**Hand-over after the visit to the hotel group's purchasing office**

They run business hotels where one clerk covers the desk at night. They want a robot that takes room-service orders from the lobby to the guest's door, rides the lift alone and goes back to its charger. They buy by framework tender, 2,000 a year. Every point below is scored, so we must be able to prove it. It is a middle-priced product: price counts, but so do years of service.

- One locked compartment that opens itself for the guest. Load 15 kg, or a box 180 × 240 mm and 350 mm high. Opening between 350 and 950 mm above the floor, for wheelchair users.
- A closing door presses with 60 N at most.
- Half a litre of spilled drink stays out of the electronics.
- At most 500 × 500 mm and 1,200 mm high, and under 50 kg, so that two porters can lift it. It turns round within a 600 mm circle.
- At least 1 m/s on the level, and a stop within 0.5 m of braking. Ramps to 8 degrees, lift sills to 8 mm.
- A 40 N push anywhere neither tips nor damages it.
- 8 hours' driving on a charge.
- It uses our present dock: two sprung contacts, 118 and 142 mm above the floor, 29.4 V and 9 A. It parks within 35 mm sideways. From 10 to 90% charge in 3 hours.
- Anyone can stop it at once. With a flat battery, one person can wheel it away.
- Indoors, 5 to 35 °C, carpet and stone. EN ISO 13482 applies.
- It must see suitcases and feet, and look at home in a lobby.

Our shop and partners cover sheet metal, welding, machining, plastics and rubber moulding, castings, extrusions, tube work, painting, plating and board assembly.

# The design

**What the tender's numbers ask**

I estimate 42 kg empty, so 57 kg or 559 N laden. On 8 degrees the slope pulls with 559 × sin 8° = 78 N. The hard cases are grip with and without the load, and a tall, narrow body that people push.

| Choice | Taken | Rejected | Why |
|---|---|---|---|
| Drive axle | under the middle | 150 mm further back | the front corner would sweep a 777 mm circle; now it is 520 |
| Wheel loading | rockers without springs | sprung drive wheels | springs set for 41% of the empty weight (169 N) give 30% laden; an 8 degree ramp then needs friction 0.46, not 0.35 |
| Door | curved leaf sliding inside the skin | hinged leaf | its 275 mm chord would swing out at the guest |
| Column | metal frame, thin covers | load-bearing covers | the covers must come off with the bay and its wiring in place |
| Lidar | slot 205 mm up | on top | from 1 m up it looks over suitcases |

**Grip that follows the load**

Each side has a milled rocker with the drive wheel at one end and a front caster at the other. The pivot is 60 mm ahead of the axle and 61 mm behind the trailing caster's contact, so the two share its load about equally. With the wheels' own weight, the tyres carry just over 40% of the robot, empty or laden (estimate, to be weighed). The rockers swing 7.6 degrees each way. The foot of a 10 degree ramp takes about 7.3, so 8 degrees has margin.

Two 140 mm hub motors of 7 N·m give 2 × 7 / 0.07 = 200 N against the 78 N needed, and 164 rpm gives 1.2 m/s. Holding on the ramp takes 78 × 0.07 / 2 = 2.7 N·m a wheel; each spring-applied brake holds 5. Each caster is rated at 60 kg, more than the whole laden robot.

**Standing firm when someone leans on it**

Free rockers let the body lean. A lockable damper therefore ties each rocker to its side frame, and locks whenever the brakes drop. The halted robot then stands on all four casters. With these turned the worst way, it tips at 412 × 0.118 / 0.99 = 49 N at the rim. With the whole laden weight on the front casters, a damper sees 280 N × 101 / 72 = 393 N; it holds 800.

While driving, the dampers are free. The body, about 34 kg without rockers, hub motors and front casters, then leans at 34 × 9.81 × 0.072 / 0.912 = 26 N. Rockers locked all the time would lift the drive wheels off uneven floors, so a sensor must lock the dampers as soon as the rear casters lift, in a time to be tested. They need a switch apart from the brakes, and the release button must leave them locked.

**A door that needs no room behind it**

The leaf runs on four rollers in two curved tracks and turns 85 degrees about the column's axis. A 20-tooth pinion drives a rack that is part of a 220-tooth ring, so 68 rpm at the motor opens it in 2.3 s. The motor's 0.7 N·m makes 0.7 / 0.015 = 47 N at the teeth and 39 N at the leaf. The current limit caps the door's torque at 9 N·m, or 46 N at the leaf. A sprung bolt drops through rack and flange to lock it. The upper rollers have 1 mm of height to spare; the leaf grows 0.5 mm more than the frame in 20 K.

**The bay and what holds it up**

The load stands on the ribs of a spill tray in a moulded liner, on three tubes across a 3 mm floor plate. Taken as a strip 420 wide on a 352 span, the plate sees 150 × 352 / 4 / 630 = 21 MPa. Four 20 mm profiles carry it down to the column plate, which stands on four steel spacers behind the lidar's view. The battery and the 8 mm steel bottom plate lie below, where their mass helps stability.

**Eight hours, and a dead robot**

Laden on carpet it draws about 84 W: electronics 41, brakes and valves 13, motors 30. The dock's 29.4 V suits seven lithium-ion cells in series. A 25.2 V, 30 Ah pack holds 756 Wh, and nine tenths of it last 8.1 hours. A 0.8 Ah reserve pack lifts the brakes when the main pack is flat.

**What each piece is made of**

At 2,000 a year moulds pay, but large stamping dies do not. So the skin is moulded and the sheet is laser-cut.

| Pieces | Material | Process and what it asks |
|---|---|---|
| Shells, skirts, door leaf, bay liner, slot liner | ABS | injection moulded, 3 mm walls, draft |
| Cap; contact carrier | PC-ABS; PC-ABS V0 | injection moulded |
| Spill tray | PP | injection moulded |
| Door rack, tracks | acetal | injection moulded; track holes drilled after shrinkage |
| Bottom plate, caster seat | S235 | laser-cut, flat |
| Side frames, skirt hangers | S235 | laser-cut and bent |
| Battery strap, cheeks, hatch, camera mount | DC01 | laser-cut; all but the hatch bent |
| Deck, column, floor, roof and motor plates | aluminium 5052 | laser-cut, flat |
| Posts, props, spacers | 11SMnPb30 | turned, tapped at both ends |
| Rockers | aluminium 6061-T6 | milled from plate |
| Axle clamps | S355 | laser-cut, countersunk |
| Pivot and damper sleeves | C45 | turned, nickel plated |
| Uprights, bay bearers | aluminium 6063 | sawn profile and tube |
| Pinion | brass C360 | turned, hobbed |
| Charging strips | brass C260 | laser-cut, nickel plated |
| Battery pad | foam | die-cut |
| Circuit boards | FR4 | etched, reflowed |

Hub motors, casters, dampers, gearmotor, bolt, lidar, cameras, rangers, computer, driver, display, glass, batteries and buttons are bought.

**Cables past a moving door**

The leaf opens to the robot's left, so both cable bundles climb on its right, through 30 mm bushings and along the liner. Motor, encoder and brake leads hang in loops for the rockers' swing. The stop button has two contacts, each feeding one of two relays in series; either one cuts the wheels and drops the brakes.

**Building and servicing it**

1. Fit the battery holder and the caster seat to the bottom plate, then the side frames with their rockers.
2. Bring in the hub motors from below, then add driver, cameras, deck and skirts.
3. Raise the column. Roll the leaf in from the front before the liner closes that way.
4. Fit door drive, cap and shells. The battery goes in last, from below.

The shells come off with twelve screws. Changing the battery means reaching the underside, so it is a workshop job.

**Against the hand-over note**

| Target | Verdict |
|---|---|
| 15 kg; box 180 × 240 × 350 | met: 21 MPa in the floor plate, or some 63 at a hole's edge, where 5052-H32 yields at about 190; 213 × 279 over the tray's ribs, and over 355 high above its rim. The ribs are 21 mm apart, so a cup with a foot under 42 mm can stand on a single one and tip: cups need a flat serving tray laid over the ribs, which isn't in the model yet |
| Opening 350 to 950 | met: 420 to 820 |
| Door 60 N | steady push met by calculation: 46 N; there is no safety edge, so it rests on the current limit. The first blow, with the motor's rotor behind it, is to be tested. When the motor's encoder shows the leaf blocked, the controller reverses it |
| Half a litre spilled | in the bay: met by calculation at rest and at steady speed, but not in hard braking. In a plain tray 16 mm high the 180 × 240 mm box would leave about 0.15 l, and an 8 degree ramp about 0.1 l. So the tray is 32 mm high and the load stands on ribs 26 mm above its floor. With the box in, it holds 1.3 l on the level; on the ramp 204 × 29² / (2 × tan 8°) = 0.61 l, less 0.08 l for corners, ribs and box, leaves 0.53 l. For what splashes past it, the liner has blind pockets for the tray's pegs and a rubber lip glued in at its mouth; its screws must still be set in sealant. Splashes: to be tested. Hard braking at 1.96 m/s²: missed, 204 × 29² / (2 × 0.2) = 0.43 l, less 0.08, so the tray's rim must rise. Over the cap: to be tested |
| 500 × 500 × 1,200; 600 circle | met: 440 × 449 × 1,072; 520 |
| Under 50 kg | 42 kg estimated, to be weighed; 7 kg of ballast would make it 49 and leave only 1 kg for a wrong estimate. A 40 Ah pack adds 3.8 × 10 / 30 = 1.3 kg, which must count towards the ballast |
| 1 m/s; stop in 0.5 m | met on the level: 1.2 m/s, 0.37 m at friction 0.5. Down 8 degrees the slope leaves 0.58 m/s² of braking, and full speed would take 1.2 m. From 0.7 m/s it takes 0.7² / (2 × 0.58) = 0.42 m, but misses once friction is below 0.48. At 0.4 only 0.19 m/s² is left, so the controller must keep it to 0.4 m/s or less there, to be set when friction and tyre load are measured |
| Ramp 8 degrees | met by calculation, at friction of about 0.4 or more: driving onto the ramp laden asks a little more than standing on it |
| Sill 8 mm | forwards to be tested, needs friction of up to about 0.48; missed in reverse, where 5 mm already needs about 0.73. So it turns round in the lift and always leaves forwards. A full lift may not give it room: larger casters must be worked out, or the buyer asked whether this will do |
| 40 N push | halted on the level: met, 45 N at the top of the cap. Halted on an 8 degree ramp: missed, about 30 N there. Casters further out under a longer base, and ballast low down, must be worked out within 500 mm and 50 kg. Driving: missed, it leans from 24 N there towards the rockers' stops. Covers to be tested |
| 8 hours | missed once the ramp's ballast is in: a new pack gives 8.1 by calculation without it, but 7.8 with 7 kg. Nothing is in hand for ageing either, so an old pack will fall further short. 40 Ah would cover both but charge in 0.8 × 40 / 8.5 = 3.8 h with the electronics asleep: we must ask the buyer which target may give |
| Dock; 3 hours | dock: met, strips 100 long at 118 and 142; parked 35 off, 15 of their length is left. 3 hours: met only with the electronics off, 0.8 × 30 / 9 = 2.7 h; left on, their 41 W take 1.5 A of the 9 and make it 3.2 h. So on the dock the controller puts them to sleep, down to 0.5 A: 0.8 × 30 / 8.5 = 2.8 h, to be timed |
| Stop at once; wheel away when flat | met: stop button on top; the reserve's 0.8 Ah at 0.55 A lasts over an hour. One hand holds the release button while the other pushes well below the rim, as in this model the dampers are then still free |
| 5 to 35 °C | met at the door by its 1 mm; the rest to be tested |
| EN ISO 13482 | to be tested |
| Sees suitcases and feet | to be tested |
| Looks | smooth white skin. A sprue on the outside of the front shell or the rear skirt would show, so their moulds feed them from the inside, through the core. Whether the gates mark the outer face is to be seen on the first mouldings |
| Price | not costed |
| Years of service | not shown: wear of tyres, rocker bushes and door drive, and the pack's ageing, must be worked out and then run |
| Rides the lift alone, returns to its charger | not shown: the computer has a lift radio; its link to the hotels' lifts and the docking are to be tested |

Six things are still to be worked out and are not in the model that follows: the dampers' own switch and sensor, the longer base with its ballast, the battery pack to go with it, the spill tray's higher rim, the sealant round the liner's screws, and the serving tray. It must not be released without them, nor before larger casters are in it or the buyer has accepted that it turns round in the lift.

design.py (build123d, millimetres) builds the pieces and their assembly, and ends with product, the parts list, where each made piece names the folder of its shop programs. Its other words: bodies: what moves as one, the first standing still; joins: how the copies of a body hold; joints: a tree, each at 0 in the pose drawn; stops: copies that meet at the end of a range; loops: pins that close a linkage; couples: gears, screws, belts and cables; rolls: how it runs on the floor; order: each copy with the way it comes from, and how far; show: about six seconds of the product at work; along: threaded on before the wire is fixed; carries: the load of its use; yearly: how many are made in a year; spec: the ratings, loads, sizes and flows of such a product; drives: what moves each axis; tools: tool points with their payload; harnesses: wires and cables with their ends, holds and runs, cut to length. Part 1 of 4:

FILE: design.py
"""Hotel delivery robot: two hub motors on damped rockers and four casters under a column with one locked bay.

The front looks toward -y, the wheel axis lies along x, and the door is at the rear.
"""
import functools
import math

from build123d import *


# ---- Skin: the plan is a square with bowed sides; every other outline is an offset of it
HALF, CORNER_R, SIDE_R = 210, 105, 700
CORNER = math.sqrt((SIDE_R - CORNER_R) ** 2 - (SIDE_R - HALF) ** 2 / 2) - (SIDE_R - HALF) / math.sqrt(2) + CORNER_R  # along a diagonal
FLARE = 10  # the base is this much wider a side than the rim
WALL, SEAM, RIB = 3, 0.8, 1.4
ROOT_R = WALL / 2  # inside corners between moulded walls
SKIRT_Z, SKIRT_KNEE_Z, SKIRT_TUCK = 27, 37, 3
SLOT_Z, SLOT_FRONT, SLOT_REAR, SLOT_END_Y = 205, 29, 20, 112  # lidar slot: floor, heights at nose and tail, end
RIM_Z, RIM_R, RIM_LIP = 990, 9, 10
SHELL_LEAN = math.degrees(math.atan(FLARE / (RIM_Z - SLOT_Z)))
SHELL_SCREW_Z = (300, 633, 966)  # on the corner diagonals
HOOK_Z = (270, 490, 720, 940)  # fingers that align the seams
CAP_Z, CAP_INSET, CAP_LAND, CAP_LEAN, CAP_EDGE_R = 976, 8.5, 2.5, 14, 8
GATE_TAB_W, GATE_TAB_H = 10, 2.5  # under the cap's rim: it keeps the gate's vestige off the seal's seat
PANEL_SLOPE, PANEL_FOOT_Y, PANEL_FOOT_Z = 20, -200, 988
RIDGE_Y, RIDGE_R = 36, 30
CAP_BACK = ((125, 1040), (205, 991))  # y, z of the rear slope
GLASS_W, GLASS_L, GLASS_T, GLASS_AT, GLASS_GAP = 330, 216, 3, 126, 1.5  # GLASS_AT: its middle, up the slope
GLASS_SEAT_R = 1  # the round of its recess runs out within the gap
TAPE_T, TAPE_W = 1.1, 10  # foam tape under the glass's rim
SCREEN_AT, SCREEN_W, SCREEN_L = 30, 165, 100  # 7 inch touch screen
WELL_Y, WELL_Z, WELL_W, WELL_AHEAD, WELL_FALL = 118, 1024, 190, 28, 6  # button well: open to the rear, and its floor falls that way
GASKET_T, GASKET_SEATED, GASKET_LAND = 1, 0.8, 3  # under each button's flange
CAP_SEAL_H, CAP_SEAL_T = 10, 8
BUTTONS = {"Stop button": (0, 22), "Power button": (-42, 16), "Release button": (42, 16), "Service port": (74, 16)}  # x, hole
NICHE_Z, NICHE_W, NICHE_H, NICHE_DEPTH, NICHE_LEAN = 131, 44, 84, 9, 12  # upright camera recess under the slot
SONAR_X, SONAR_Z, SONAR_D = 80, 92, 16
BUMPER_Z, BUMPER_H, BUMPER_T, BUMPER_END_Y, BUMPER_LEAD_X = 39, 20, 8, -120, 42
SKIRT_SEAT_R, SKIRT_SCREW_Z = 248.5, (66, 120)  # flats inside the skirts' corners
CHARGE_Y, CHARGE_Z, CHARGE_PITCH, CHARGE_STUD_X = 216, 130, 24, 35
CARRIER_W, CARRIER_H, STRIP_L, STRIP_W, STRIP_T = 120, 52, 100, 14, 2
VENT_Z, VENT_COUNT, VENT_PITCH = (305, 900), 13, 10

# ---- Chassis
FLOOR_Z, PLATE_T, EDGE_BREAK = 29, 8, 0.5
DECK_Z, DECK_T = 181, 4
BASE_Z, BASE_T = 236, 5
PLATE_TOP, DECK_TOP, BASE_TOP = FLOOR_Z + PLATE_T, DECK_Z + DECK_T, BASE_Z + BASE_T
POST_D, SPACER_D = 12, 16
POSTS = [(sx * 190, sy * 92) for sy in (-1, 1) for sx in (1, -1)]
SPACERS = [(sx * x, y) for x, y in ((88, -68), (150, 120)) for sx in (1, -1)]
HANGER_T, HANGER_W, HANGER_FOOT, HANGER_HOLES = 4, 20, 45, (20, 36)
PEDESTAL = [(100, -86), (185, -36), (185, 105), (240, 140), (240, 300)]  # half outline, inside the lidar's blind 120 degrees
LINER_TOP = BASE_Z - 0.5
LINER_WELLS = [(sx * x, y) for x, y in ((70, -170), (172, -76)) for sx in (1, -1)]
LIDAR_Y, LIDAR_D, LIDAR_HOLES, LIDAR_PORT_Y = -150, 70, 40, 24
WAY_D = 30  # holes for the cable bushings
TRUNK_LOW, TRUNK_HIGH, DATA_LOW, DATA_HIGH = (-62, 115), (-152, 55), (-70, -45), (-152, -55)

# ---- Casters, as far out as they can swivel inside the skirts: the front pair under the rockers, the rear pair under a seat
CASTER_X, CASTER_FORE, CASTER_AFT, CASTER_D, CASTER_W, CASTER_TRAIL, CASTER_H = 116, -141, 143, 75, 25, 20, 102
STEM_D, STEM_L = 12, 25
CASTER_WAY_D, CASTER_WAY_ANGLE, CASTER_WAY_SWING = 121, 75, 8  # notches in the bottom plate; the front ones are deeper, for the rockers' swing
SEAT_Y, SEAT_T, SEAT_L, SEAT_W = 130, 6, 326, 90
SEAT_TOP = CASTER_H + SEAT_T
SEAT_LEGS = [(sx * 46, SEAT_Y + sy * 32) for sy in (1, -1) for sx in (1, -1)]  # posts down to the bottom plate
SEAT_PROPS = [(sx * 152, 102) for sx in (1, -1)]  # posts up to the deck, beside the column's rear spacers

# ---- Hub motors: z runs outward along the axle from the middle of the tyre
TRACK, TYRE_D, TYRE_W, DRUM_D = 350, 140, 45, 116
AXLE_Z = TYRE_D / 2
AXLE_D, AXLE_FLATS, AXLE_END = 15, 13, -78
BRAKE_D, BRAKE_L = 76, 16

# ---- Suspension: on each side a rocker shares its load between the drive wheel and the front caster,
# so on the level the tyres bear over 40% of the weight. Its pivot is at the height at which the weight that a slope
# throws forward and the braking force cancel at the tyre: it keeps that load uphill and downhill
ROCKER_W, ROCKER_Z, ROCKER_TOP, NOSE_H, NOSE_END, NOSE_L = 35, 64, 124, 30, 15, 56
PIVOT_Y, PIVOT_Z, PIVOT_D, PIVOT_BORE, PIVOT_FLOAT = -60, 78, 16, 8.5, 0.2
COLLAR_D, COLLAR_T, SPIGOT_D, SPIGOT_L, WASHER_D, WASHER_T = 30, 3.5, 12, 4.5, 24, 2
BUSH_D, BUSH_L, BUSH_FLANGE_D, BUSH_FLANGE_T = 18, 12, 24, 1
STOP_Z, STOP_D, STOP_L, STOP_HOLE = 101, 16, 25, 33  # 7.6 degrees each way; the foot of a 10 degree ramp takes 7.3
# A lockable damper ties each rocker's horn to its side frame. It locks whenever the brakes drop, so the halted robot stands on all four casters
DAMPER_Z, HORN_Y, ANCHOR_Y, DAMPER_D, DAMPER_STROKE = 150, -80, 40, 22, 22
DAMPER_PIN_D, DAMPER_EYE_W, FORK_W, FORK_Z, ANCHOR_D = 12, 12, 12.4, 136, 20
VALVE_AT, VALVE_D, VALVE_H = 34, 18, 28
SIDE_T, SIDE_W, SIDE_FLANGE, SIDE_EAR, ARCH_W, ARCH_H = 5, 110, 37, 18, 54, 51
SIDE_X = CASTER_X - ROCKER_W / 2 - BUSH_FLANGE_T - COLLAR_T - SIDE_T  # inner face of a side frame
SIDE_HOLES = [(26, 41), (26, -41)]
CLAMP_T, CLAMP_L, CLAMP_SCREWS = 8, 48, [(0, 15), (0, -15)]  # two M6 at 5 kN each hold six times the motor's peak
CLAMP_THREAD, CLAMP_SINK_D = 14, 13.5

# ---- Electronics and sensors of the base
POWER_L, POWER_W, STANDOFF_L = 200, 86, 12
POWER_HOLES = [(x, sy * 38) for x in (95, -95, 0) for sy in (1, -1)]
POWER_Z = CASTER_H + STANDOFF_L
DRIVER_Y, DRIVER_L, DRIVER_W, DRIVER_H, DRIVER_HOLES, DRIVER_POST_L = -130, 140, 66, 30, (80, 78), 50
DRIVER_Z = PLATE_TOP + DRIVER_POST_L
CAMERA_L, CAMERA_W, CAMERA_T, CAMERA_HOLES, CAMERA_PORT_Z = 44, 20, 16, 30, 10
MOUNT_Y, MOUNT_T, MOUNT_H, MOUNT_FOOT, MOUNT_HOLES = -200, 2, 55, 22, (14, 26)  # holes: behind the face, and apart
# The cameras' views, 70 degrees high, cross in the recess: the lower takes in table edges to 180 ahead, the upper the floor from 60 ahead
EYE_UP, EYE_DOWN, EYE_LEGS, EYE_SEATS = 38, 28, (42, 48), (15, 36)
CLIFF_X, CLIFF_Y, CLIFF_HOLES, CLIFF_H, CLIFF_WINDOW = 44, 196, 26, 14, 12  # floor sensors, which lead the casters when it backs

# ---- Battery: 42 cells of size 21700 lie along y in two blocks of 21, under the protection board
BATTERY_W, BATTERY_L, BATTERY_H = 110, 160, 135
RESERVE_Y, RESERVE_W, RESERVE_L, RESERVE_H, RESERVE_HOLES = 138, 62, 58, 32, 72  # a small second pack, only to lift the brakes
PLUG_Y, PLUG_L, PLUG_W, PLUG_BODY_W, PLUG_HOLES = 62, 30, 10, 16, 41  # the pack mates as it is pushed up, and parts as it drops
BOX_T, BOX_FOOT, STRAP_W, CHEEK_L, CHEEK_H = 1.5, 22, 56, 140, 120
CHEEK_X, STRAP_Y = BATTERY_W / 2 + 1, BATTERY_L / 2 + 1
STRAP_SCREWS = [(0, sy * (STRAP_Y + 14)) for sy in (1, -1)]
CHEEK_SCREWS = [(sx * (CHEEK_X + 14), sy * 45) for sx in (1, -1) for sy in (1, -1)]
PAD_L, PAD_T, PAD_SQUEEZE, PAD_R = 100, 6, 2, 4
STRAP_H = BATTERY_H - PLATE_T + PAD_T - PAD_SQUEEZE
STRAP_TOP = PLATE_TOP + STRAP_H + BOX_T
HATCH_W, HATCH_L, HATCH_T = 156, 172, 2
HATCH_SCREWS = [(x, y / 2) for x, y in CHEEK_SCREWS]

# ---- Column
UPRIGHT, UPRIGHT_R, UPRIGHT_THREAD = 20, 221, 18  # 20 x 20 slot 6 profile, on the diagonals
DIAGONALS = (45, 135, 225, 315)
SHELF_T, BAY_FLOOR_Z, ROOF_Z = 3, 384, 862
BAY_FLOOR_TOP, ROOF_TOP = BAY_FLOOR_Z + SHELF_T, ROOF_Z + SHELF_T
CLEAT, CLEAT_T, CLEAT_HOLE = 28, 3.5, 18
EAR_T = 2
BAY_W, BAY_H, BAY_Z, BAY_BACK_Y, SILL_Y, BAY_R = 260, 400, 420, -125, 150, 20
BEARER_L, BEARER_W, BEARER_H, BEARER_WALL = 264, 20, 30, 3
BEARERS = [(75, 12), (-75, 12), (0, 35)]  # each reaches under the sill as far as the door's flange allows
BEARER_SCREW_Y, LINER_SCREW_Y, SINK_D = 70, 95, 6.8
SPILL_W, SPILL_L, SPILL_H, SPILL_T = 204, 270, 32, 3
SPILL_RIB_Z, SPILL_RIB_L, SPILL_RIBS = 29, 240, range(-84, 85, 21)  # the load stands on ribs: half a litre finds room under it, even on an 8 degree ramp
MOUTH_LIP_R, MOUTH_LIP_W, MOUTH_LIP_H = 189, 5, 8  # a rubber strip across the liner's mouth
SPILL_Y = BAY_BACK_Y + 10 + SPILL_L / 2
PEG_D, PEG_L, PEG_HOLE, PEG_SINK, PEG_PITCH = 5, 1.6, 6, 2, (80, 140)  # the tray's feet stand in blind pockets of the liner, so a load can't slide it against the door

# ---- Door: angles run from +x about the column's axis, so the shut leaf is centred on 90
DOOR_R, DOOR_HALF, DOOR_TRAVEL, JAMB_R, JAMB_DRAFT = 195, 44, 85, 201, 1.5
DOOR_Z0, DOOR_Z1, DOOR_FLANGE_Z, DOOR_FLANGE_R = 393, 856, (415, 834), 170
ROLLER_D, ROLLER_W, ROLLER_R, ROLLER_HALF = 20, 6, 187, 33
RAIL_T, RAIL_H, RAIL_WALL, GROOVE_IN, GROOVE_OUT = 3, 8, 2.6, 3.15, 3.35  # a flat roller in the curved groove has 0.15 of play each way
ROLLER_Z = (BAY_FLOOR_TOP + RAIL_T + ROLLER_D / 2, ROOF_Z - RAIL_T - 1 - ROLLER_D / 2)  # the leaf grows 0.5 more than the frame in 20 K
RAIL_MID, RAIL_HALF = 90 - DOOR_TRAVEL / 2, DOOR_TRAVEL / 2 + ROLLER_HALF + 5
RAIL_SCREW_R, RAIL_SCREWS = 176, (-76, -26, 26, 76)
MODULE, PINION_TEETH, RACK_TEETH, RACK_HALF_TEETH, RACK_H, BACKLASH = 1.5, 20, 220, 28, 6, 0.3
RACK_SCREW_R, RACK_SCREWS = 176, (-40, -14, 14, 40)
PINION_R = MODULE * (RACK_TEETH - PINION_TEETH) / 2
PINION_ANGLE = 90 - (RACK_HALF_TEETH - 2) * 360 / RACK_TEETH  # two teeth in from the rack's end
MOTOR_PCD, MOTOR_PILOT, MOTOR_SHAFT_L = 28, 20, 30  # 36 mm planetary gearmotor
MOTOR_PLATE_T, MOTOR_PLATE_HOLES, MESH_ADJUST, MOTOR_WAY_D = 3, 56, 1.5, 38  # slots in the motor's plate set the backlash
MOTOR_Z = ROOF_TOP + MOTOR_PLATE_T
LATCH_R, LATCH_ANGLE, LATCH_STROKE, LATCH_HOLES, BOLT_HOLE = 176, 110, 8, 34, 8
MAGNET_ANGLE, SWITCH_R, SWITCH_Z = 85, 173.5, ROOF_TOP + 2  # their nuts set the reed switches 6 above the magnet
BUFFER_R, BUFFER_D = 197, 12

# ---- Top bay
COMPUTER_AT, COMPUTER_HOLES = (55, -45), (124, 80)
CONTROL_AT, CONTROL_L, CONTROL_W = (-35, 80), 130, 84
CONTROL_HOLES = [(x, sy * 37) for x in (60, -60, 0) for sy in (1, -1)]
FAN_AT, FAN_HOLES = (-85, -150), 50
SPEAKER_AT, SPEAKER_HOLES = (0, 150), 80
TIE_POST_OFF = 21
BOARD_T, BOARD_R, BOARD_HOLE = 1.6, 3, 3.2

CLEAR = {3: 3.4, 4: 4.5, 5: 5.5, 6: 6.6, 8: 8.4, 12: 13}  # ISO 273 medium; fine from M8


# ---------------------------------------------------------------- shared features
def tan(degrees):
    return math.tan(math.radians(degrees))


def polar(radius, degrees):
    return radius * math.cos(math.radians(degrees)), radius * math.sin(math.radians(degrees))


def square(pitch_x, pitch_y=None, at=(0, 0)):
    return [(at[0] + sx * pitch_x / 2, at[1] + sy * (pitch_y or pitch_x) / 2) for sx in (1, -1) for sy in (1, -1)]


def shifted(points, at):
    return [(x + at[0], y + at[1]) for x, y in points]


def level(z):
    return Plane.XY.offset(z)


def across(y):
    """The upright plane at y, with x to the right and z up; its normal looks to the front."""
    return Plane.XZ.offset(-y)


def holes(points, d, depth, plane=Plane.XY, mode=Mode.SUBTRACT):
    """Round holes from a plane along its normal."""
    with BuildSketch(plane) as circles:
        with Locations(*points):
            Circle(d / 2)
    extrude(circles.sketch, depth, dir=plane.z_dir, mode=mode)


def pins(points, d, depth, plane=Plane.XY):
    holes(points, d, depth, plane, Mode.ADD)


def slab(x0, x1, y0, y1, z0, z1, mode=Mode.ADD):
    with Locations(((x0 + x1) / 2, (y0 + y1) / 2, (z0 + z1) / 2)):
        Box(abs(x1 - x0), abs(y1 - y0), abs(z1 - z0), mode=mode)


def outline(points, plane=Plane.XY):
    with BuildSketch(plane) as shape:
        with BuildLine():
            Polyline(*points, close=True)
        make_face()
    return shape.sketch


def rounded(width, height, radius, plane, at=(0, 0)):
    with BuildSketch(plane) as shape:
        with Locations(at):
            RectangleRounded(width, height, radius)
    return shape.sketch


def turned(profile, mode=Mode.ADD):
    """A full turn of (radius, z) points about z."""
    revolve(outline(profile, Plane.XZ), Axis.Z, mode=mode)


def sector(profile, start, end, mode=Mode.ADD):
    revolve(outline(profile, Plane.XZ).rotate(Axis.Z, start), Axis.Z, end - start, mode=mode)


def tube(outside, bore, z0, z1, mode=Mode.ADD):
    turned([(bore / 2, z0), (outside / 2, z0), (outside / 2, z1), (bore / 2, z1)], mode)


# ---------------------------------------------------------------- skin
def plan(offset, z=0):
    """The column's plan, grown by offset."""
    with BuildSketch(level(z)) as shape:
        Rectangle(4 * HALF, 4 * HALF)
        for angle in (0, 90, 180, 270):
            with Locations(polar(SIDE_R - HALF, angle)):
                with Locations(Rot(0, 0, angle)):
                    Circle(SIDE_R + offset, mode=Mode.INTERSECT)
        fillet(shape.vertices(), CORNER_R + offset)
    return shape.sketch


def flare(z):
    """How far the column's skin stands outside the rim's plan at a height."""
    return FLARE * (RIM_Z - z) / (RIM_Z - SLOT_Z)


@functools.cache
def column_body(depth):
    """All that lies deeper than depth under the column's skin."""
    with BuildPart() as body:
        loft([plan(flare(z) - depth, z) for z in (SLOT_Z - 60, RIM_Z - depth)], ruled=True)
        fillet(body.edges().group_by(Axis.Z)[-1], RIM_R - depth)
    return body.part


@functools.cache
def skirt_body(depth, section=plan):
    past = 60 * bool(depth)
    rows = [(FLARE - SKIRT_TUCK, SKIRT_Z), (FLARE, SKIRT_KNEE_Z), (FLARE, SLOT_Z + past)]
    if past:
        rows.insert(0, (FLARE - SKIRT_TUCK, SKIRT_Z - past))
    with BuildPart() as body:
        loft([section(offset - depth, z) for offset, z in rows], ruled=True)
    return body.part


@functools.cache
def slot_body():
    """The lidar slot, which narrows along the flanks to a round end, and all below it."""
    slope = (SLOT_FRONT - SLOT_REAR) / (HALF + FLARE + SLOT_END_Y)
    nose, top = -2 * HALF, SLOT_Z + SLOT_REAR
    with BuildPart() as body:
        with BuildSketch(Plane.YZ) as side:
            Polygon((nose, 0), (SLOT_END_Y, 0), (SLOT_END_Y, top), (nose, top + slope * (SLOT_END_Y - nose)), align=None)
            fillet(side.vertices().group_by(Axis.X)[-1].sort_by(Axis.Y)[-1], SLOT_REAR - 4)
        extrude(amount=2 * HALF, both=True)
    return body.part


def doorway_body(grow, radius):
    """The funnel from the rear skin in to the door leaf."""
    with BuildPart() as body:
        loft([rounded(BAY_W + 2 * g, BAY_H + 2 * g, BAY_R + g, across(y), (0, BAY_Z + BAY_H / 2))
              for y in (140, 280) for g in [grow + (y - SILL_Y) * tan(JAMB_DRAFT)]], ruled=True)
        holes([(0, 0)], 2 * radius, RIM_Z)
    return body.part


def corner_ribs(side):
    """Pairs of ribs behind each shell screw, which bear on the upright or on the cap's ear."""
    with BuildPart() as ribs:
        for angle in (side * 45, side * 135):
            for z in SHELL_SCREW_Z:
                seat = UPRIGHT_R + UPRIGHT / 2 + EAR_T * (z == SHELL_SCREW_Z[-1])
                for dz in (-4, 4):
                    tip, root = RIB / 2, RIB / 2 + 0.7
                    section = outline([(seat, z + dz - tip), (seat + 22, z + dz - root), (seat + 22, z + dz + root), (seat, z + dz + tip)], Plane.XZ)
                    extrude(section.rotate(Axis.Z, angle), 70, both=True)
        add(column_body(1), mode=Mode.INTERSECT)
    return ribs.part


def seam_hooks():
    """Ribs along the front shell's flanks, whose tips reach behind the rear shell."""
    with BuildPart() as hooks:
        for z in HOOK_Z:
            inside = HALF + flare(z) - WALL
            loft([outline(shifted([(-high, -t), (1, -t), (1, t), (-high, t)], (inside, z + y * tan(SHELL_LEAN))), across(-y))
                  for y, high, t in ((-6, 3, 0.55), (80, 3.9, 1.35))], ruled=True)
            slab(inside - 0.3, inside + 2, -SEAM / 2, 7, z - 2, z + 2, Mode.SUBTRACT)
        add(column_body(1), mode=Mode.INTERSECT)
        mirror(about=Plane.YZ)
    return hooks.part


def shell_room(side):
    """The room inside a shell, round the jambs of the rear one."""
    with BuildPart() as room:
        add(column_body(WALL))
        if side > 0:
            add(doorway_body(WALL, JAMB_R), mode=Mode.SUBTRACT)
            fillet(room.edges(Select.NEW), ROOT_R)
    return room.part


@functools.cache
def shell_moulding(side):
    """The front (-1) or rear (1) shell as it leaves the mould."""
    with BuildPart() as shell:
        add(column_body(0))
        slab(-300, 300, side * SEAM / 2, side * 300, SLOT_Z + SEAM, RIM_Z + 1, Mode.INTERSECT)
        add(shell_room(side), mode=Mode.SUBTRACT)
        extrude(plan(-RIM_LIP, RIM_Z - 10), 20, mode=Mode.SUBTRACT)
        add(slot_body(), mode=Mode.SUBTRACT)
        add(corner_ribs(side))
        if side > 0:
            add(doorway_body(0, DOOR_R), mode=Mode.SUBTRACT)
            with BuildSketch(across(HALF + FLARE)):
                with Locations(*[(0, z) for z in VENT_Z]):
                    with GridLocations(VENT_PITCH, 0, VENT_COUNT, 1):
                        SlotOverall(36, 3.5, rotation=90)
            extrude(amount=20, mode=Mode.SUBTRACT)
        else:
            add(seam_hooks())
    return shell.part


def shell_screw_seats(angles, heights=SHELL_SCREW_Z):
    """Planes on the skin under the shell screws, looking outward."""
    return [Plane((*polar(CORNER + flare(z), a), z), x_dir=(0, 0, 1), z_dir=(*polar(1, a), 0)) for a in angles for z in heights]


def make_front_shell():
    with BuildPart() as shell:
        add(shell_moulding(-1))
        for seat in shell_screw_seats(DIAGONALS[2:]):
            holes([(0, 0)], CLEAR[4], -6, seat.offset(1))
    return shell.part


def make_rear_shell():
    with BuildPart() as shell:
        add(shell_moulding(1))
        for seat in shell_screw_seats(DIAGONALS[:2]):
            holes([(0, 0)], CLEAR[4], -6, seat.offset(1))
    return shell.part


def niche_body(grow, depth):
    """The upright funnel in front of the depth cameras."""
    with BuildPart() as body:
        loft([rounded(NICHE_W + 2 * g, NICHE_H + 2 * g, NICHE_W / 2 - 3 + g, across(d - HALF - FLARE), (0, NICHE_Z))
              for d in (-2, depth) for g in [grow - d * NICHE_LEAN / NICHE_DEPTH]], ruled=True)
    return body.part


def sonar_seats(side):
    """Planes on the faces of a skirt's two sonars, looking out."""
    return [Plane((sx * SONAR_X, side * (HALF + 5), SONAR_Z), x_dir=(-side, 0, 0), z_dir=(0, side, 0)) for sx in (1, -1)]


def skirt_screw_seats(side):
    """Planes on the skin under a skirt's four screws, looking out."""
    return [Plane((*polar(CORNER + FLARE, side * a), z), x_dir=(0, 0, 1), z_dir=(*polar(1, side * a), 0)) for a in DIAGONALS[:2] for z in SKIRT_SCREW_Z]


def skirt_room(side):
    """The room inside a skirt half, round its screw seats and sensor sleeves."""
    with BuildPart() as room:
        add(skirt_body(WALL))
        inside = HALF + FLARE - WALL
        relief = [(inside + 0.3, 0), (inside - 0.4, side * 20)]  # draft where the flank runs out at the seam
        extrude(outline(relief + [(-x, y) for x, y in reversed(relief)], level(SKIRT_KNEE_Z + 1)), SLOT_Z, dir=(0, 0, 1))
        with PolarLocations(SKIRT_SEAT_R, 4, DIAGONALS[0]):
            Box(WALL, 2 * HANGER_W, DECK_Z, align=(Align.MIN, Align.CENTER, Align.MIN), mode=Mode.SUBTRACT)
        with Locations(*sonar_seats(side)):
            Cone(SONAR_D / 2 + 1.7, SONAR_D / 2 + 2.1, 22, mode=Mode.SUBTRACT)
        fillet(room.edges(Select.NEW), ROOT_R)
        if side < 0:
            add(niche_body(5, NICHE_DEPTH), mode=Mode.SUBTRACT)
            fillet(room.edges(Select.NEW), ROOT_R)
        else:
            extrude(rounded(CARRIER_W + 7, CARRIER_H + 7, 11.5, across(CHARGE_Y - WALL), (0, CHARGE_Z)), -20, mode=Mode.SUBTRACT)
    return room.part


def skirt_half(side):
    with BuildPart() as skirt:
        add(skirt_body(0))
        slab(-300, 300, side * SEAM / 2, side * 300, 0, RIM_Z, Mode.INTERSECT)
        add(skirt_room(side), mode=Mode.SUBTRACT)
        with Locations(*sonar_seats(side)):
            Cone(SONAR_D / 2 - 0.1, SONAR_D / 2 - 0.5, 24, mode=Mode.SUBTRACT)
    return skirt.part


def front_skirt_moulding():
    with BuildPart() as skirt:
        add(skirt_half(-1))
        add(niche_body(0, NICHE_DEPTH - 1), mode=Mode.SUBTRACT)
        mouth = NICHE_LEAN - 2
        extrude(rounded(NICHE_W - 2 * mouth, NICHE_H - 2 * mouth, NICHE_W / 2 - 3 - mouth, across(-HALF), (0, NICHE_Z)), 20, mode=Mode.SUBTRACT)
        holes([(BUMPER_LEAD_X, BUMPER_Z + BUMPER_H / 2)], 10, 20, across(-HALF))
    return skirt.part


def rear_skirt_moulding():
    with BuildPart() as skirt:
        add(skirt_half(1))
        extrude(rounded(CARRIER_W + 1, CARRIER_H + 1, 8.5, across(CHARGE_Y), (0, CHARGE_Z)), -20, mode=Mode.SUBTRACT)
        holes(square(2 * CHARGE_STUD_X, CHARGE_PITCH, (0, CHARGE_Z)), CLEAR[4], -20, across(HALF))
    return skirt.part


def drilled_skirt(moulding, side):
    with BuildPart() as skirt:
        add(moulding)
        with Locations(*sonar_seats(side)):
            Cylinder(SONAR_D / 2, 24, mode=Mode.SUBTRACT)
        for seat in skirt_screw_seats(side):
            holes([(0, 0)], CLEAR[4], -6, seat.offset(1))
    return skirt.part


def make_front_skirt():
    return drilled_skirt(front_skirt_moulding(), -1)


def make_rear_skirt():
    return drilled_skirt(rear_skirt_moulding(), 1)


PANEL = Plane((0, PANEL_FOOT_Y + polar(GLASS_AT, PANEL_SLOPE)[0], PANEL_FOOT_Z + polar(GLASS_AT, PANEL_SLOPE)[1]),
              x_dir=(1, 0, 0), z_dir=(0, *polar(1, 90 + PANEL_SLOPE)))  # the middle of the glass's top face
GLASS_SEAT = Plane(Pos(0, 0, -TAPE_T / PANEL.z_dir.Z) * PANEL.offset(-GLASS_T).location)  # the floor of its recess, sunk along the mould's pull
WELL = Plane((0, WELL_Y, WELL_Z), x_dir=(1, 0, 0), z_dir=(0, *polar(1, 90 - WELL_FALL)))  # the floor under the stop button


@functools.cache
def cap_body(depth):
    """All that lies deeper than depth under the cap's skin: leaning sides, a flat front slope and a round back."""
    low, knee, high = CAP_Z - 2 * bool(depth), CAP_Z + CAP_LAND, CAP_Z + 120
    front = [(y, PANEL_FOOT_Z + (y - PANEL_FOOT_Y) * tan(PANEL_SLOPE)) for y in (-HALF - 10, RIDGE_Y)]
    with BuildPart() as body:
        loft([plan(-CAP_INSET - depth - max(z - knee, 0) * tan(CAP_LEAN), z) for z in (low, knee, high)], ruled=True)
        with BuildSketch(Plane.YZ) as side:
            with BuildLine():
                back = ThreePointArc(front[1], *CAP_BACK)
                Polyline(back @ 1, (HALF + 30, CAP_Z - 50), (front[0][0], CAP_Z - 50), *front)
            make_face()
            fillet(side.vertices().sort_by(Axis.Y)[-1], RIDGE_R)
            if depth:
                offset(amount=-depth, kind=Kind.INTERSECTION)
        extrude(amount=2 * HALF, both=True, mode=Mode.INTERSECT)
        roof = [edge for face in body.faces() if face.normal_at().Z > 0.5 for edge in face.edges()]
        fillet([edge for edge in roof if roof.count(edge) == 1], CAP_EDGE_R - depth)
    return body.part


def glass_outline(grow, plane):
    with BuildSketch(plane) as shape:
        Rectangle(GLASS_W + 2 * grow, GLASS_L + 2 * grow)
        fillet(shape.vertices().group_by(Axis.Y)[0], 85 + grow)
        fillet(shape.vertices().group_by(Axis.Y)[-1], 12 + grow)
    return shape.sketch


@functools.cache
def cap_form(depth):
    """The cap's body with the glass's recess and the button well sunk in."""
    with BuildPart() as recess:
        extrude(glass_outline(GLASS_GAP + depth, GLASS_SEAT.offset(-depth)), 12, dir=(0, 0, 1))
        fillet(recess.faces().sort_by(Axis(PANEL.location))[0].edges(), GLASS_SEAT_R)
    with BuildPart() as well:
        loft([Pos(0, 0, rise) * rounded(WELL_W + 2 * g, WELL_W + 2 * g, 14 + g, WELL, (0, WELL_W / 2 - WELL_AHEAD))
              for rise in (-depth, 70) for g in [depth + rise * tan(8)]], ruled=True)
        fillet(well.faces().sort_by(Axis(WELL.location))[0].edges(), ROOT_R + depth)
    with BuildPart() as body:
        add(cap_body(depth))
        for hollow in (recess, well):
            add(hollow.part, mode=Mode.SUBTRACT)
            if depth:
                fillet(body.edges(Select.NEW), ROOT_R)
    return body.part


def make_cap():
    face = UPRIGHT_R + UPRIGHT / 2
    with BuildPart() as ribs:  # they stand on the uprights
        for angle in DIAGONALS:
            loft([outline([(face - reach, -t), (face + 5, -t), (face + 5, t), (face - reach, t)], level(z)).rotate(Axis.Z, angle)
                  for z, reach, t in ((CAP_Z, 15, RIB / 2), (CAP_Z + 70, 17, RIB / 2 + 0.65))], ruled=True)
        add(cap_body(1), mode=Mode.INTERSECT)
    with BuildPart() as cap:
        add(cap_form(0))
        add(cap_form(WALL), mode=Mode.SUBTRACT)
        under = GLASS_SEAT.offset(-WALL - 1)
        extrude(rounded(SCREEN_W + 4, SCREEN_L + 6, 3, under, (0, SCREEN_AT - 1)), 12, dir=(0, 0, 1), mode=Mode.SUBTRACT)
        with BuildSketch(WELL.offset(-WALL / 2)):
            for x, d in BUTTONS.values():
                with Locations((x, 0)):
                    Circle(d / 2 + 0.25)
        extrude(amount=WALL, dir=(0, 0, 1), both=True, mode=Mode.SUBTRACT)
        add(ribs.part)
        with BuildSketch(*[Plane.YZ.rotated((0, 0, angle)).offset(face) for angle in DIAGONALS]):  # forked ears under the top shell screws
            with Locations((0, CAP_Z - 8.5)):
                Trapezoid(20, 19, 87, rotation=180)
            with Locations((0, SHELL_SCREW_Z[-1] - 10)):
                SlotCenterToCenter(20, CLEAR[4], rotation=90, mode=Mode.SUBTRACT)
        extrude(amount=EAR_T)
        with BuildSketch(level(CAP_Z)):  # gate tab
            add(plan(-CAP_INSET))
            add(plan(-CAP_INSET - WALL), mode=Mode.SUBTRACT)
            Rectangle(HALF, GATE_TAB_W, align=(Align.MIN, Align.CENTER), mode=Mode.INTERSECT)
        extrude(amount=-GATE_TAB_H)
    return cap.part


def make_cap_seal():
    """The shells squeeze it by 30%. What runs off the cap stops on it and leaves by the two side seams."""
    rows = [(-CAP_INSET, 0), (-CAP_INSET, CAP_LAND), (-CAP_INSET - (CAP_SEAL_H - CAP_LAND) * tan(CAP_LEAN), CAP_SEAL_H)]
    with BuildPart() as seal:
        loft([plan(offset + CAP_SEAL_T, CAP_Z + z) for offset, z in rows], ruled=True)
        loft([plan(offset, CAP_Z + z) for offset, z in rows], ruled=True, mode=Mode.SUBTRACT)
    return seal.part


def make_top_glass():
    with BuildPart() as glass:
        extrude(glass_outline(0, Plane.XY), -GLASS_T)
    return glass.part


def make_glass_tape():
    """A closed frame: it seals the glass to the cap, and shears as the cap grows with warmth."""
    with BuildPart() as tape:
        extrude(glass_outline(0, Plane.XY), -TAPE_T)
        extrude(glass_outline(-TAPE_W, Plane.XY), -TAPE_T, mode=Mode.SUBTRACT)
    return tape.part


def pedestal_body(depth, draft=2):
    """The raised part of the slot liner, which hides the spacers and cables."""
    sections = []
    for z in (SLOT_Z - 10, BASE_Z + 10):
        with BuildSketch(level(z)) as shape:
            Polygon(*PEDESTAL, *[(-x, y) for x, y in reversed(PEDESTAL)], align=None)
            fillet(shape.vertices(), 25)
            offset(amount=-depth - (z - SLOT_Z) * tan(draft))
        sections.append(shape.sketch)
    with BuildPart() as body:
        loft(sections, ruled=True)
    return body.part


def inner_rims(builder, z):
    """The edges round the openings of the level face at z."""
    face = min(builder.faces().filter_by(Plane.XY), key=lambda face: abs(face.center().Z - z))
    return [edge for wire in face.inner_wires() for edge in wire.edges()]


def make_slot_liner():
    deep, wells = SLOT_Z - DECK_TOP, [(x, y, SLOT_Z) for x, y in LINER_WELLS]
    with BuildPart() as liner:
        add(pedestal_body(0))
        slab(-300, 300, -300, 400, SLOT_Z - WALL, LINER_TOP, Mode.INTERSECT)
        slab(-300, 300, -300, 400, SLOT_Z - WALL, SLOT_Z)
        fillet(inner_rims(liner, SLOT_Z), ROOT_R)
        add(pedestal_body(WALL), mode=Mode.SUBTRACT)
        fillet(inner_rims(liner, SLOT_Z - WALL), ROOT_R + WALL)
        with Locations(*wells):
            Cone(8, 9, deep, align=(Align.CENTER, Align.CENTER, Align.MAX))
        fillet(liner.edges(Select.NEW).group_by(Axis.Z)[0], ROOT_R)
        with Locations(*wells):
            Cone(5.5, 6.4, deep - WALL, align=(Align.CENTER, Align.CENTER, Align.MAX), mode=Mode.SUBTRACT)
        fillet(liner.edges().filter_by_position(Axis.Z, DECK_TOP, DECK_TOP + WALL), ROOT_R)
        loft([plan(FLARE - WALL - 0.5 - (z - SLOT_Z) * tan(2), z) for z in (DECK_Z, BASE_Z)], ruled=True, mode=Mode.INTERSECT)
        holes([(0, LIDAR_Y)], LIDAR_D + 3, -WALL, level(SLOT_Z))
        holes(LINER_WELLS, CLEAR[4], WALL, level(DECK_TOP))
    return liner.part


# ---------------------------------------------------------------- chassis
TAP_DRILL = {3: 2.5, 4: 3.3, 5: 4.2, 6: 5, 12: 10.2}


def tapped(points, d, depth, plane=Plane.XY):
    """Blind threads from a plane along its normal, drilled one diameter deeper."""
    core = TAP_DRILL[d] / 2
    with BuildPart(mode=Mode.PRIVATE) as tool:
        turned([(0, 0), (d / 2, 0), (d / 2, depth), (core, depth), (core, depth + d), (0, depth + d + core / tan(59))])
    with Locations(*[plane.location * Pos(*point) for point in points]):
        add(tool.part, mode=Mode.SUBTRACT)


def from_above(z):
    """A plane at z that looks down; its y runs the other way."""
    return Plane((0, 0, z), x_dir=(1, 0, 0), z_dir=(0, 0, -1))


def reamed(points, d, height, lead=0.5):
    """Through bores with a lead-in at both mouths."""
    with BuildPart(mode=Mode.PRIVATE) as tool:
        turned([(0, 0), (d / 2 + lead, 0), (d / 2, lead), (d / 2, height - lead), (d / 2 + lead, height), (0, height)])
    with Locations(*points):
        add(tool.part, mode=Mode.SUBTRACT)


def folded(path, thickness, width):
    """A strip bent at a radius of one thickness; path is its right-hand face, as (x, z) corners."""
    points = [Vector(*point) for point in path]
    left = [(b - a).normalized().rotate(Axis.Z, 90) for a, b in zip(points, points[1:])]
    other = [p + (m + n) * (thickness / (1 + m.dot(n))) for p, m, n in zip(points, left[:1] + left, left + left[-1:])]
    with BuildSketch(Plane.XZ) as section:
        add(outline(points + other[::-1]))
        for k in range(1, len(points) - 1):
            up = left[k - 1].cross(left[k]).Z > 0
            for corner, outside in ((points[k], up), (other[k], not up)):
                fillet(section.vertices().sort_by_distance(corner)[0], thickness * (1 + outside))
    extrude(section.sketch, width / 2, both=True)


CASTERS = [(sx * CASTER_X, y) for y in (CASTER_FORE, CASTER_AFT) for sx in (1, -1)]
HANGER_PATH = [(0, DECK_Z - SKIRT_SCREW_Z[0] + 10), (0, 0), (HANGER_FOOT, 0)]
HANGER_SCREWS = [polar(SKIRT_SEAT_R - x, angle) for angle in DIAGONALS for x in HANGER_HOLES]
SIDE_SCREWS = [(sx * (SIDE_X + x), y) for sx in (1, -1) for x, y in SIDE_HOLES]
DRIVER_POSTS = square(*DRIVER_HOLES, (0, DRIVER_Y))
LIDAR_SCREWS = square(LIDAR_HOLES, at=(0, LIDAR_Y))
MOUNT_SCREWS = [(sx * MOUNT_HOLES[1] / 2, MOUNT_Y + MOUNT_HOLES[0]) for sx in (1, -1)]
CLIFFS = [(sx * CLIFF_X, CLIFF_Y) for sx in (1, -1)]
CLIFF_SCREWS = [(x + sx * CLIFF_HOLES / 2, y) for x, y in CLIFFS for sx in (1, -1)]
RESERVE_SCREWS = [(sx * RESERVE_HOLES / 2, RESERVE_Y) for sx in (1, -1)]
BARE_HOLES = {CLIFF_WINDOW: CLIFFS, 4: STRAP_SCREWS + DRIVER_POSTS, 3: CLIFF_SCREWS + RESERVE_SCREWS}  # in the bottom plate, by diameter: nothing covers them from below
LOW_TIE_POSTS = [(x - TIE_POST_OFF, y) for x, y in (TRUNK_LOW, DATA_LOW)]
HIGH_TIE_POSTS = [(x, y + TIE_POST_OFF) for x, y in (TRUNK_HIGH, DATA_HIGH)]


def bottom_plate_blank():
    tyre_in, tyre_out, brake_in = (TRACK - TYRE_W) / 2 - 2.5, (TRACK + TYRE_W) / 2 + 2.5, (TRACK - TYRE_W) / 2 - BRAKE_L - 2.5
    steps = [(SIDE_X + SIDE_T, CLAMP_L / 2 + 2), (brake_in, CLAMP_L / 2 + 2), (brake_in, BRAKE_D / 2 + 3), (tyre_in, BRAKE_D / 2 + 3)]
    steps += [(tyre_in, TYRE_D / 2 + 2), (tyre_out, TYRE_D / 2 + 2)]
    with BuildSketch() as ways:  # a hub motor and its clamp go in and come out downward
        Polygon(*[(x, -y) for x, y in steps], *steps[::-1], align=None)
        fillet(ways.vertices(), 4)
        for y, turn, deeper in ((CASTER_FORE, -CASTER_WAY_ANGLE, CASTER_WAY_SWING), (CASTER_AFT, CASTER_WAY_ANGLE, 0)):
            with Locations(Pos(CASTER_X, y) * Rot(0, 0, turn) * Pos(CASTER_D / 2 - deeper, 0)):
                SlotCenterToCenter(CASTER_D, CASTER_WAY_D)
        mirror(about=Plane.YZ)
    with BuildPart() as plate:
        extrude(plan(3), PLATE_T)
        extrude(ways.sketch, PLATE_T, dir=(0, 0, 1), mode=Mode.SUBTRACT)
        fillet(plate.edges(Select.NEW).filter_by(Axis.Z), 4)
        extrude(rounded(2 * CHEEK_X, 2 * STRAP_Y, 3, Plane.XY), PLATE_T, mode=Mode.SUBTRACT)  # the battery comes out downward
        holes(CLIFFS, CLIFF_WINDOW, PLATE_T)
        holes(POSTS + SEAT_LEGS + SIDE_SCREWS, CLEAR[6], PLATE_T)
        holes(MOUNT_SCREWS, CLEAR[4], PLATE_T)
        holes(STRAP_SCREWS + CHEEK_SCREWS + HATCH_SCREWS + DRIVER_POSTS, 4, PLATE_T)
        holes(CLIFF_SCREWS + RESERVE_SCREWS, 3, PLATE_T)
    return plate.part


def handled_rims(plate):
    """On the underside: the mouths of both wheels' openings and the battery's, and the outline, by which the robot is lifted."""
    return plate.faces().sort_by(Axis.Z)[0].wires().sort_by(SortBy.LENGTH)[-4:]


def make_bottom_plate():
    with BuildPart() as plate:
        add(bottom_plate_blank())
        chamfer(handled_rims(plate).edges(), EDGE_BREAK)
        for d, points in BARE_HOLES.items():
            with Locations(*points):
                Cone(d / 2 + EDGE_BREAK, 0, d / 2 + EDGE_BREAK, align=(Align.CENTER, Align.CENTER, Align.MIN), mode=Mode.SUBTRACT)
    return plate.part


def make_battery_hatch():
    with BuildPart() as hatch:
        extrude(rounded(HATCH_W, HATCH_L, 16, Plane.XY), HATCH_T)
        holes(HATCH_SCREWS, CLEAR[4], HATCH_T)
    return hatch.part


def make_deck():
    with BuildPart() as plate:
        extrude(plan(3), DECK_T)
        holes(POSTS + SEAT_PROPS + SIDE_SCREWS + SPACERS, CLEAR[6], DECK_T)
        holes(HANGER_SCREWS, CLEAR[4], DECK_T)
        holes(LIDAR_SCREWS, CLEAR[3], DECK_T)
        holes([(0, LIDAR_Y + LIDAR_PORT_Y)], 18, DECK_T)
        holes([TRUNK_LOW, DATA_LOW], WAY_D, DECK_T)
        holes(LINER_WELLS, 4, DECK_T)
    return plate.part


def make_skirt_hanger():
    """An angle under each corner of the deck, which takes two skirt screws from outside."""
    with BuildPart() as hanger:
        folded(HANGER_PATH, HANGER_T, HANGER_W)
        holes([(x, 0) for x in HANGER_HOLES], 4, HANGER_T)
        holes([(0, DECK_Z - z) for z in SKIRT_SCREW_Z], 4, HANGER_T, Plane.YZ)
    return hanger.part


POST_L, SEAT_POST_L, SEAT_PROP_L, SPACER_L, POST_THREAD = DECK_Z - PLATE_TOP, CASTER_H - PLATE_TOP, DECK_Z - SEAT_TOP, BASE_Z - DECK_TOP, 15


def pillar(d, length):
    with BuildPart() as part:
        pins([(0, 0)], d, length)
        chamfer(part.edges().filter_by(GeomType.CIRCLE), 0.5)
        for end in (Plane.XY, from_above(length)):
            tapped([(0, 0)], 6, POST_THREAD, end)
    return part.part


def make_chassis_post():
    return pillar(POST_D, POST_L)


def make_seat_post():
    return pillar(POST_D, SEAT_POST_L)


def make_seat_prop():
    return pillar(POST_D, SEAT_PROP_L)


def make_slot_spacer():
    return pillar(SPACER_D, SPACER_L)


def hat(half, height, foot):
    return [(-half - foot, 0), (-half, 0), (-half, height), (half, height), (half, 0), (half + foot, 0)]


STRAP_PATH = hat(STRAP_Y, STRAP_H, BOX_FOOT)
CHEEK_PATH = [(0, CHEEK_H), (0, 0), (BOX_FOOT, 0)]
PLUG_SCREWS = [(sx * PLUG_HOLES / 2, 0) for sx in (1, -1)]
EYE_ANGLES = (90 + EYE_UP, 90 - EYE_DOWN)  # of the mount's two slanted legs; its x looks forward
MOUNT_PATH = [(-MOUNT_FOOT, 0), (0, 0), (0, MOUNT_H)]
for leg, angle in zip(EYE_LEGS, EYE_ANGLES):
    MOUNT_PATH += shifted([polar(leg, angle)], MOUNT_PATH[-1])
EYE_PLANES = [Plane((x, 0, z), x_dir=(0, -1, 0), z_dir=Vector(0, 0, -1).rotate(Axis.Y, -angle))
              for corner, seat, angle in zip(MOUNT_PATH[2:], EYE_SEATS, EYE_ANGLES) for x, z in shifted([polar(seat, angle)], corner)]


def make_caster_seat():
    """A plate over the rear casters, which also carries the power board."""
    with BuildPart() as seat:
        extrude(rounded(SEAT_L, SEAT_W, 12, Plane.XY), SEAT_T)
        holes(shifted(CASTERS[2:], (0, -SEAT_Y)), CLEAR[STEM_D], SEAT_T)
        holes(shifted(SEAT_LEGS + SEAT_PROPS, (0, -SEAT_Y)), CLEAR[6], SEAT_T)
        holes(POWER_HOLES, 4.2, SEAT_T)  # M3 clinch standoffs
    return seat.part


def make_battery_strap():
    with BuildPart() as strap:
        folded(STRAP_PATH, BOX_T, STRAP_W)
        holes([(y, x) for x, y in STRAP_SCREWS], CLEAR[4], BOX_T)
        extrude(rounded(PLUG_W + 3, PLUG_L + 3, 3, level(STRAP_H), (PLUG_Y, 0)), BOX_T, mode=Mode.SUBTRACT)
        holes([(PLUG_Y, x) for x, _ in PLUG_SCREWS], 3, BOX_T, level(STRAP_H))
    return strap.part


def make_battery_cheek():
    with BuildPart() as cheek:
        folded(CHEEK_PATH, BOX_T, CHEEK_L)
        holes(shifted(CHEEK_SCREWS[:2], (-CHEEK_X, 0)), CLEAR[4], BOX_T)
    return cheek.part


def make_battery_pad():
    with BuildPart() as pad:
        extrude(rounded(STRAP_W - 6, PAD_L, PAD_R, Plane.XY), PAD_T)
    return pad.part


def make_battery():
    with BuildPart() as pack:
        extrude(rounded(BATTERY_W, BATTERY_L, 3, Plane.XY), BATTERY_H)
        fillet(pack.edges().group_by(Axis.Z)[-1], 2)
        extrude(rounded(PLUG_L + 0.2, PLUG_W + 0.2, 3, level(BATTERY_H), (0, PLUG_Y)), -11, mode=Mode.SUBTRACT)  # socket with shrouded contacts
    return pack.part


def make_reserve_battery():
    """Its cells lie in a hard case, which has two ears for the screws."""
    with BuildPart() as pack:
        extrude(rounded(RESERVE_W, RESERVE_L, 3, Plane.XY), RESERVE_H)
        fillet(pack.edges().group_by(Axis.Z)[-1], 2)
        extrude(rounded(RESERVE_HOLES + 9, 14, 3, Plane.XY), 2)
        holes(shifted(RESERVE_SCREWS, (0, -RESERVE_Y)), CLEAR[3], 2)
    return pack.part


def make_battery_plug():
    """Its nose floats 1.5 each way under the flange and finds the pack's socket."""
    with BuildPart() as plug:
        extrude(rounded(PLUG_L, PLUG_W, 3, Plane.XY), -15)
        chamfer(plug.edges().group_by(Axis.Z)[0], 2)
        extrude(rounded(PLUG_HOLES + 9, PLUG_BODY_W, 3, Plane.XY), 2)
        extrude(rounded(PLUG_L, PLUG_BODY_W, 2, Plane.XY), 8)
        holes(PLUG_SCREWS, CLEAR[3], 2)
    return plug.part


def make_camera_mount():
    with BuildPart() as mount:
        folded(MOUNT_PATH, MOUNT_T, CAMERA_L)
        holes([(MOUNT_Y - y, x) for x, y in MOUNT_SCREWS], 4, MOUNT_T)
        for eye in EYE_PLANES:
            holes([(sx * CAMERA_HOLES / 2, 0) for sx in (1, -1)], CLEAR[3], -MOUNT_T, eye)
    return mount.part


def make_contact_carrier():
    with BuildPart() as carrier:
        extrude(rounded(CARRIER_W, CARRIER_H, 8, Plane.XY), WALL)
        with BuildSketch(level(WALL)):  # a rim round each strip
            with GridLocations(0, CHARGE_PITCH, 1, 2):
                SlotOverall(STRIP_L + 5, STRIP_W + 5)
                SlotOverall(STRIP_L + 1, STRIP_W + 1, mode=Mode.SUBTRACT)
        extrude(amount=1)
        holes(square(2 * CHARGE_STUD_X, CHARGE_PITCH), CLEAR[4], WALL)
    return carrier.part


def make_charging_strip():
    with BuildPart() as strip:
        with BuildSketch():
            SlotOverall(STRIP_L, STRIP_W)
        extrude(amount=STRIP_T)
        holes([(CHARGE_STUD_X, 0), (-CHARGE_STUD_X, 0)], 4, STRIP_T)  # M4 clinch studs
    return strip.part


# ---------------------------------------------------------------- hub motor, bought whole
FLATS_END, CORE_R, CORE_HALF = CASTER_X + (ROCKER_W - TRACK) / 2, 46, 12


def make_stator():
    """The fixed part: axle, brake and wound core."""
    axle, brake = AXLE_D / 2, -TYRE_W / 2 - 0.5
    with BuildPart() as stator:
        turned([(0, AXLE_END), (axle - 0.5, AXLE_END), (axle, AXLE_END + 0.5), (axle, brake - BRAKE_L), (BRAKE_D / 2 - 2, brake - BRAKE_L), (BRAKE_D / 2, brake - BRAKE_L + 2),
                (BRAKE_D / 2, brake), (axle, brake), (axle, -CORE_HALF), (CORE_R, -CORE_HALF), (CORE_R, CORE_HALF), (0, CORE_HALF)])
        for side in (1, -1):
            slab(-AXLE_D, AXLE_D, side * AXLE_FLATS / 2, side * AXLE_D, AXLE_END, FLATS_END, Mode.SUBTRACT)
    return stator.part


def make_drum():
    rim, face, bore, room = DRUM_D / 2, TYRE_W / 2, AXLE_D / 2 + 0.03, CORE_HALF + 0.05
    with BuildPart() as drum:
        turned([(0, face), (19, face), (22, face - 3), (rim - 8, face - 3), (rim - 5, face), (rim, face), (rim, -face), (bore, -face),
                (bore, -room), (CORE_R + 0.5, -room), (CORE_R + 0.5, room), (0, room)])
    return drum.part


def make_tyre():
    with BuildPart() as tyre:
        tube(TYRE_D, DRUM_D, -TYRE_W / 2, TYRE_W / 2)
        fillet(tyre.edges().filter_by(GeomType.CIRCLE).group_by(SortBy.RADIUS)[-1], 7)
        for z in (-12, -4, 4, 12):
            tube(TYRE_D + 2, TYRE_D - 4, z - 1, z + 1, Mode.SUBTRACT)
    return tyre.part


# ---------------------------------------------------------------- suspension
AXLE_SLOT_W, AXLE_SLOT_H = AXLE_D + 0.2, AXLE_Z + AXLE_FLATS / 2 - ROCKER_Z
CLAMP_Z = AXLE_Z - AXLE_FLATS / 2 - CLAMP_T

SWING = round(2 * math.degrees(math.asin((STOP_HOLE - STOP_D) / 4 / math.hypot(PIVOT_Y, PIVOT_Z - STOP_Z))), 1)
SIDE_PATH = [(SIDE_FLANGE, POST_L), (0, POST_L), (0, 0), (SIDE_FLANGE, 0)]
SLEEVE_L = COLLAR_T + ROCKER_W + 2 * BUSH_FLANGE_T + PIVOT_FLOAT
ANCHOR_L = CASTER_X + FORK_W / 2 - SIDE_X - SIDE_T
PIVOT_SLEEVE = (PIVOT_D - 0.03, COLLAR_D, COLLAR_T, SLEEVE_L)  # journal, collar, collar's length, whole length
DAMPER_SLEEVE = (DAMPER_PIN_D - 0.03, ANCHOR_D, ANCHOR_L - FORK_W, ANCHOR_L)


def rocker_outline():
    """Seen from the left, as (y, z)."""
    nose, brow, leg, horn = CASTER_FORE - NOSE_END, CASTER_H + NOSE_H, CLAMP_L / 2, DAMPER_D / 2
    corners = {(nose, CASTER_H): 3, (nose + NOSE_L, CASTER_H): 12, (PIVOT_Y - PIVOT_D, ROCKER_Z): 16, (leg, ROCKER_Z): 2, (leg, ROCKER_TOP): 22,
               (HORN_Y + horn, ROCKER_TOP): 10, (HORN_Y + horn, DAMPER_Z + horn): 10, (HORN_Y - horn, DAMPER_Z + horn): 10, (HORN_Y - horn, brow): 10,
               (nose, brow): 6}  # and their radii
    with BuildSketch() as side:
        Polygon(*corners, align=None)
        for corner, radius in corners.items():
            fillet(side.vertices().sort_by_distance(corner)[0], radius)
    return side.sketch


def make_rocker():
    flank = Plane.YZ.offset(-ROCKER_W / 2)
    with BuildPart() as rocker:
        extrude(flank * rocker_outline(), ROCKER_W)
        reamed([flank.location * Pos(PIVOT_Y, PIVOT_Z)], BUSH_D, ROCKER_W)  # H7 for the bushes
        reamed([flank.location * Pos(0, STOP_Z)], STOP_HOLE, ROCKER_W)
        reamed([flank.location * Pos(HORN_Y, DAMPER_Z)], DAMPER_PIN_D, ROCKER_W)
        slab(-FORK_W / 2, FORK_W / 2, CASTER_FORE, 0, FORK_Z, DECK_Z, Mode.SUBTRACT)  # for the damper's eye
        slab(-ROCKER_W, ROCKER_W, -AXLE_SLOT_W / 2, AXLE_SLOT_W / 2, 0, ROCKER_Z + AXLE_SLOT_H, Mode.SUBTRACT)  # 0.5 shallower than the flats, so the clamp squeezes
        tapped(CLAMP_SCREWS, 6, CLAMP_THREAD, level(ROCKER_Z))
        holes([(0, CASTER_FORE)], STEM_D, DECK_Z)  # M12 for the caster's stem
    return rocker.part


def make_side_frame():
    """A channel between bottom plate and deck. It has an ear for the pivot and a hole for the damper at both ends, so one piece serves both sides."""
    pivot, tip = PIVOT_Z - PLATE_TOP, SIDE_EAR - PIVOT_Y
    ear = [(SIDE_W / 2, pivot - 1.5 * SIDE_EAR), (tip, pivot - COLLAR_D / 2), (tip, pivot + COLLAR_D / 2), (SIDE_W / 2, pivot + 1.5 * SIDE_EAR)]
    with BuildPart() as frame:
        folded(SIDE_PATH, SIDE_T, SIDE_W)
        extrude(outline(ear + [(-y, z) for y, z in reversed(ear)], Plane.YZ), SIDE_T, dir=(1, 0, 0))
        extrude(rounded(ARCH_W, 2 * ARCH_H, 15, Plane.YZ), SIDE_FLANGE, mode=Mode.SUBTRACT)  # for the axle's clamp and leads
        holes([(side * y, z) for y, z in ((PIVOT_Y, pivot), (ANCHOR_Y, DAMPER_Z - PLATE_TOP)) for side in (1, -1)], SPIGOT_D + 0.2, SIDE_T, Plane.YZ)
        holes([(0, STOP_Z - PLATE_TOP)], CLEAR[8], SIDE_T, Plane.YZ)
        holes(SIDE_HOLES, 6, POST_L)
    return frame.part


def collared_sleeve(journal_d, collar_d, collar_t, length):
    """Its bolt clamps it to the side frame, whose face is z = 0, and leaves free what turns on the journal."""
    bore, spigot, journal = PIVOT_BORE / 2, SPIGOT_D / 2, journal_d / 2
    with BuildPart() as sleeve:
        turned([(bore, -SPIGOT_L), (spigot - 0.5, -SPIGOT_L), (spigot, 0.5 - SPIGOT_L), (spigot, 0), (collar_d / 2, 0), (collar_d / 2, collar_t),
                (journal, collar_t), (journal, length - 0.5), (journal - 0.5, length), (bore, length)])
    return sleeve.part


def make_pivot_sleeve():
    return collared_sleeve(*PIVOT_SLEEVE)


def make_damper_sleeve():
    return collared_sleeve(*DAMPER_SLEEVE)


# The damper is bought whole: x runs forward from its fixed eye, z outward along that eye's pin
DAMPER_L, BARREL_END, ROD_D, PISTON_X, PISTON_D, PISTON_L = ANCHOR_Y - HORN_Y, 90, 8, 56, 16, 8


def damper_eye(x):
    pins([(x, 0)], DAMPER_D, DAMPER_EYE_W, level(-DAMPER_EYE_W / 2))
    reamed([(x, 0, -DAMPER_EYE_W / 2)], DAMPER_PIN_D + 0.05, DAMPER_EYE_W)


def make_damper():
    with BuildPart() as barrel:
        pins([(0, 0)], DAMPER_D, BARREL_END - 16, Plane.YZ.offset(16))
        chamfer(barrel.edges().filter_by(GeomType.CIRCLE), 1)
        pins([(0, 0)], 10, 16, Plane.YZ)
        pins([(VALVE_AT, 0)], VALVE_D, VALVE_H)
        damper_eye(0)
        holes([(0, 0)], PISTON_D + 0.1, PISTON_L + DAMPER_STROKE, Plane.YZ.offset(PISTON_X - DAMPER_STROKE / 2))
        holes([(0, 0)], ROD_D + 0.1, BARREL_END, Plane.YZ.offset(PISTON_X))
    return barrel.part


def make_damper_rod():
    with BuildPart() as rod:
        pins([(0, 0)], PISTON_D, PISTON_L, Plane.YZ.offset(PISTON_X))
        pins([(0, 0)], ROD_D, DAMPER_L - PISTON_X, Plane.YZ.offset(PISTON_X))
        damper_eye(DAMPER_L)
    return rod.part


def make_damper_pin():
    """ISO 2338."""
    with BuildPart() as pin:
        pins([(0, 0)], DAMPER_PIN_D, ROCKER_W)
        chamfer(pin.edges().filter_by(GeomType.CIRCLE), 0.5)
    return pin.part


def make_axle_clamp():
    with BuildPart() as clamp:
        extrude(rounded(ROCKER_W, CLAMP_L, 3, Plane.XY), CLAMP_T)
        with Locations(*[(x, y, CLAMP_T) for x, y in CLAMP_SCREWS]):
            CounterSinkHole(CLEAR[6] / 2, CLAMP_SINK_D / 2, CLAMP_T, 90)
    return clamp.part


# ---------------------------------------------------------------- column
UPRIGHT_L = CAP_Z - BASE_TOP
SHELL_THREADS, CLEAT_THREADS = [z - BASE_TOP for z in SHELL_SCREW_Z], [z - CLEAT_HOLE - BASE_TOP for z in (BAY_FLOOR_Z, ROOF_Z)]
SLOT_SIDE = [(10, -9.4), (10, -3.1), (8.2, -3.1), (8.2, -5.5), (6.7, -5.5), (3.9, -2.7)]  # half of one T-slot
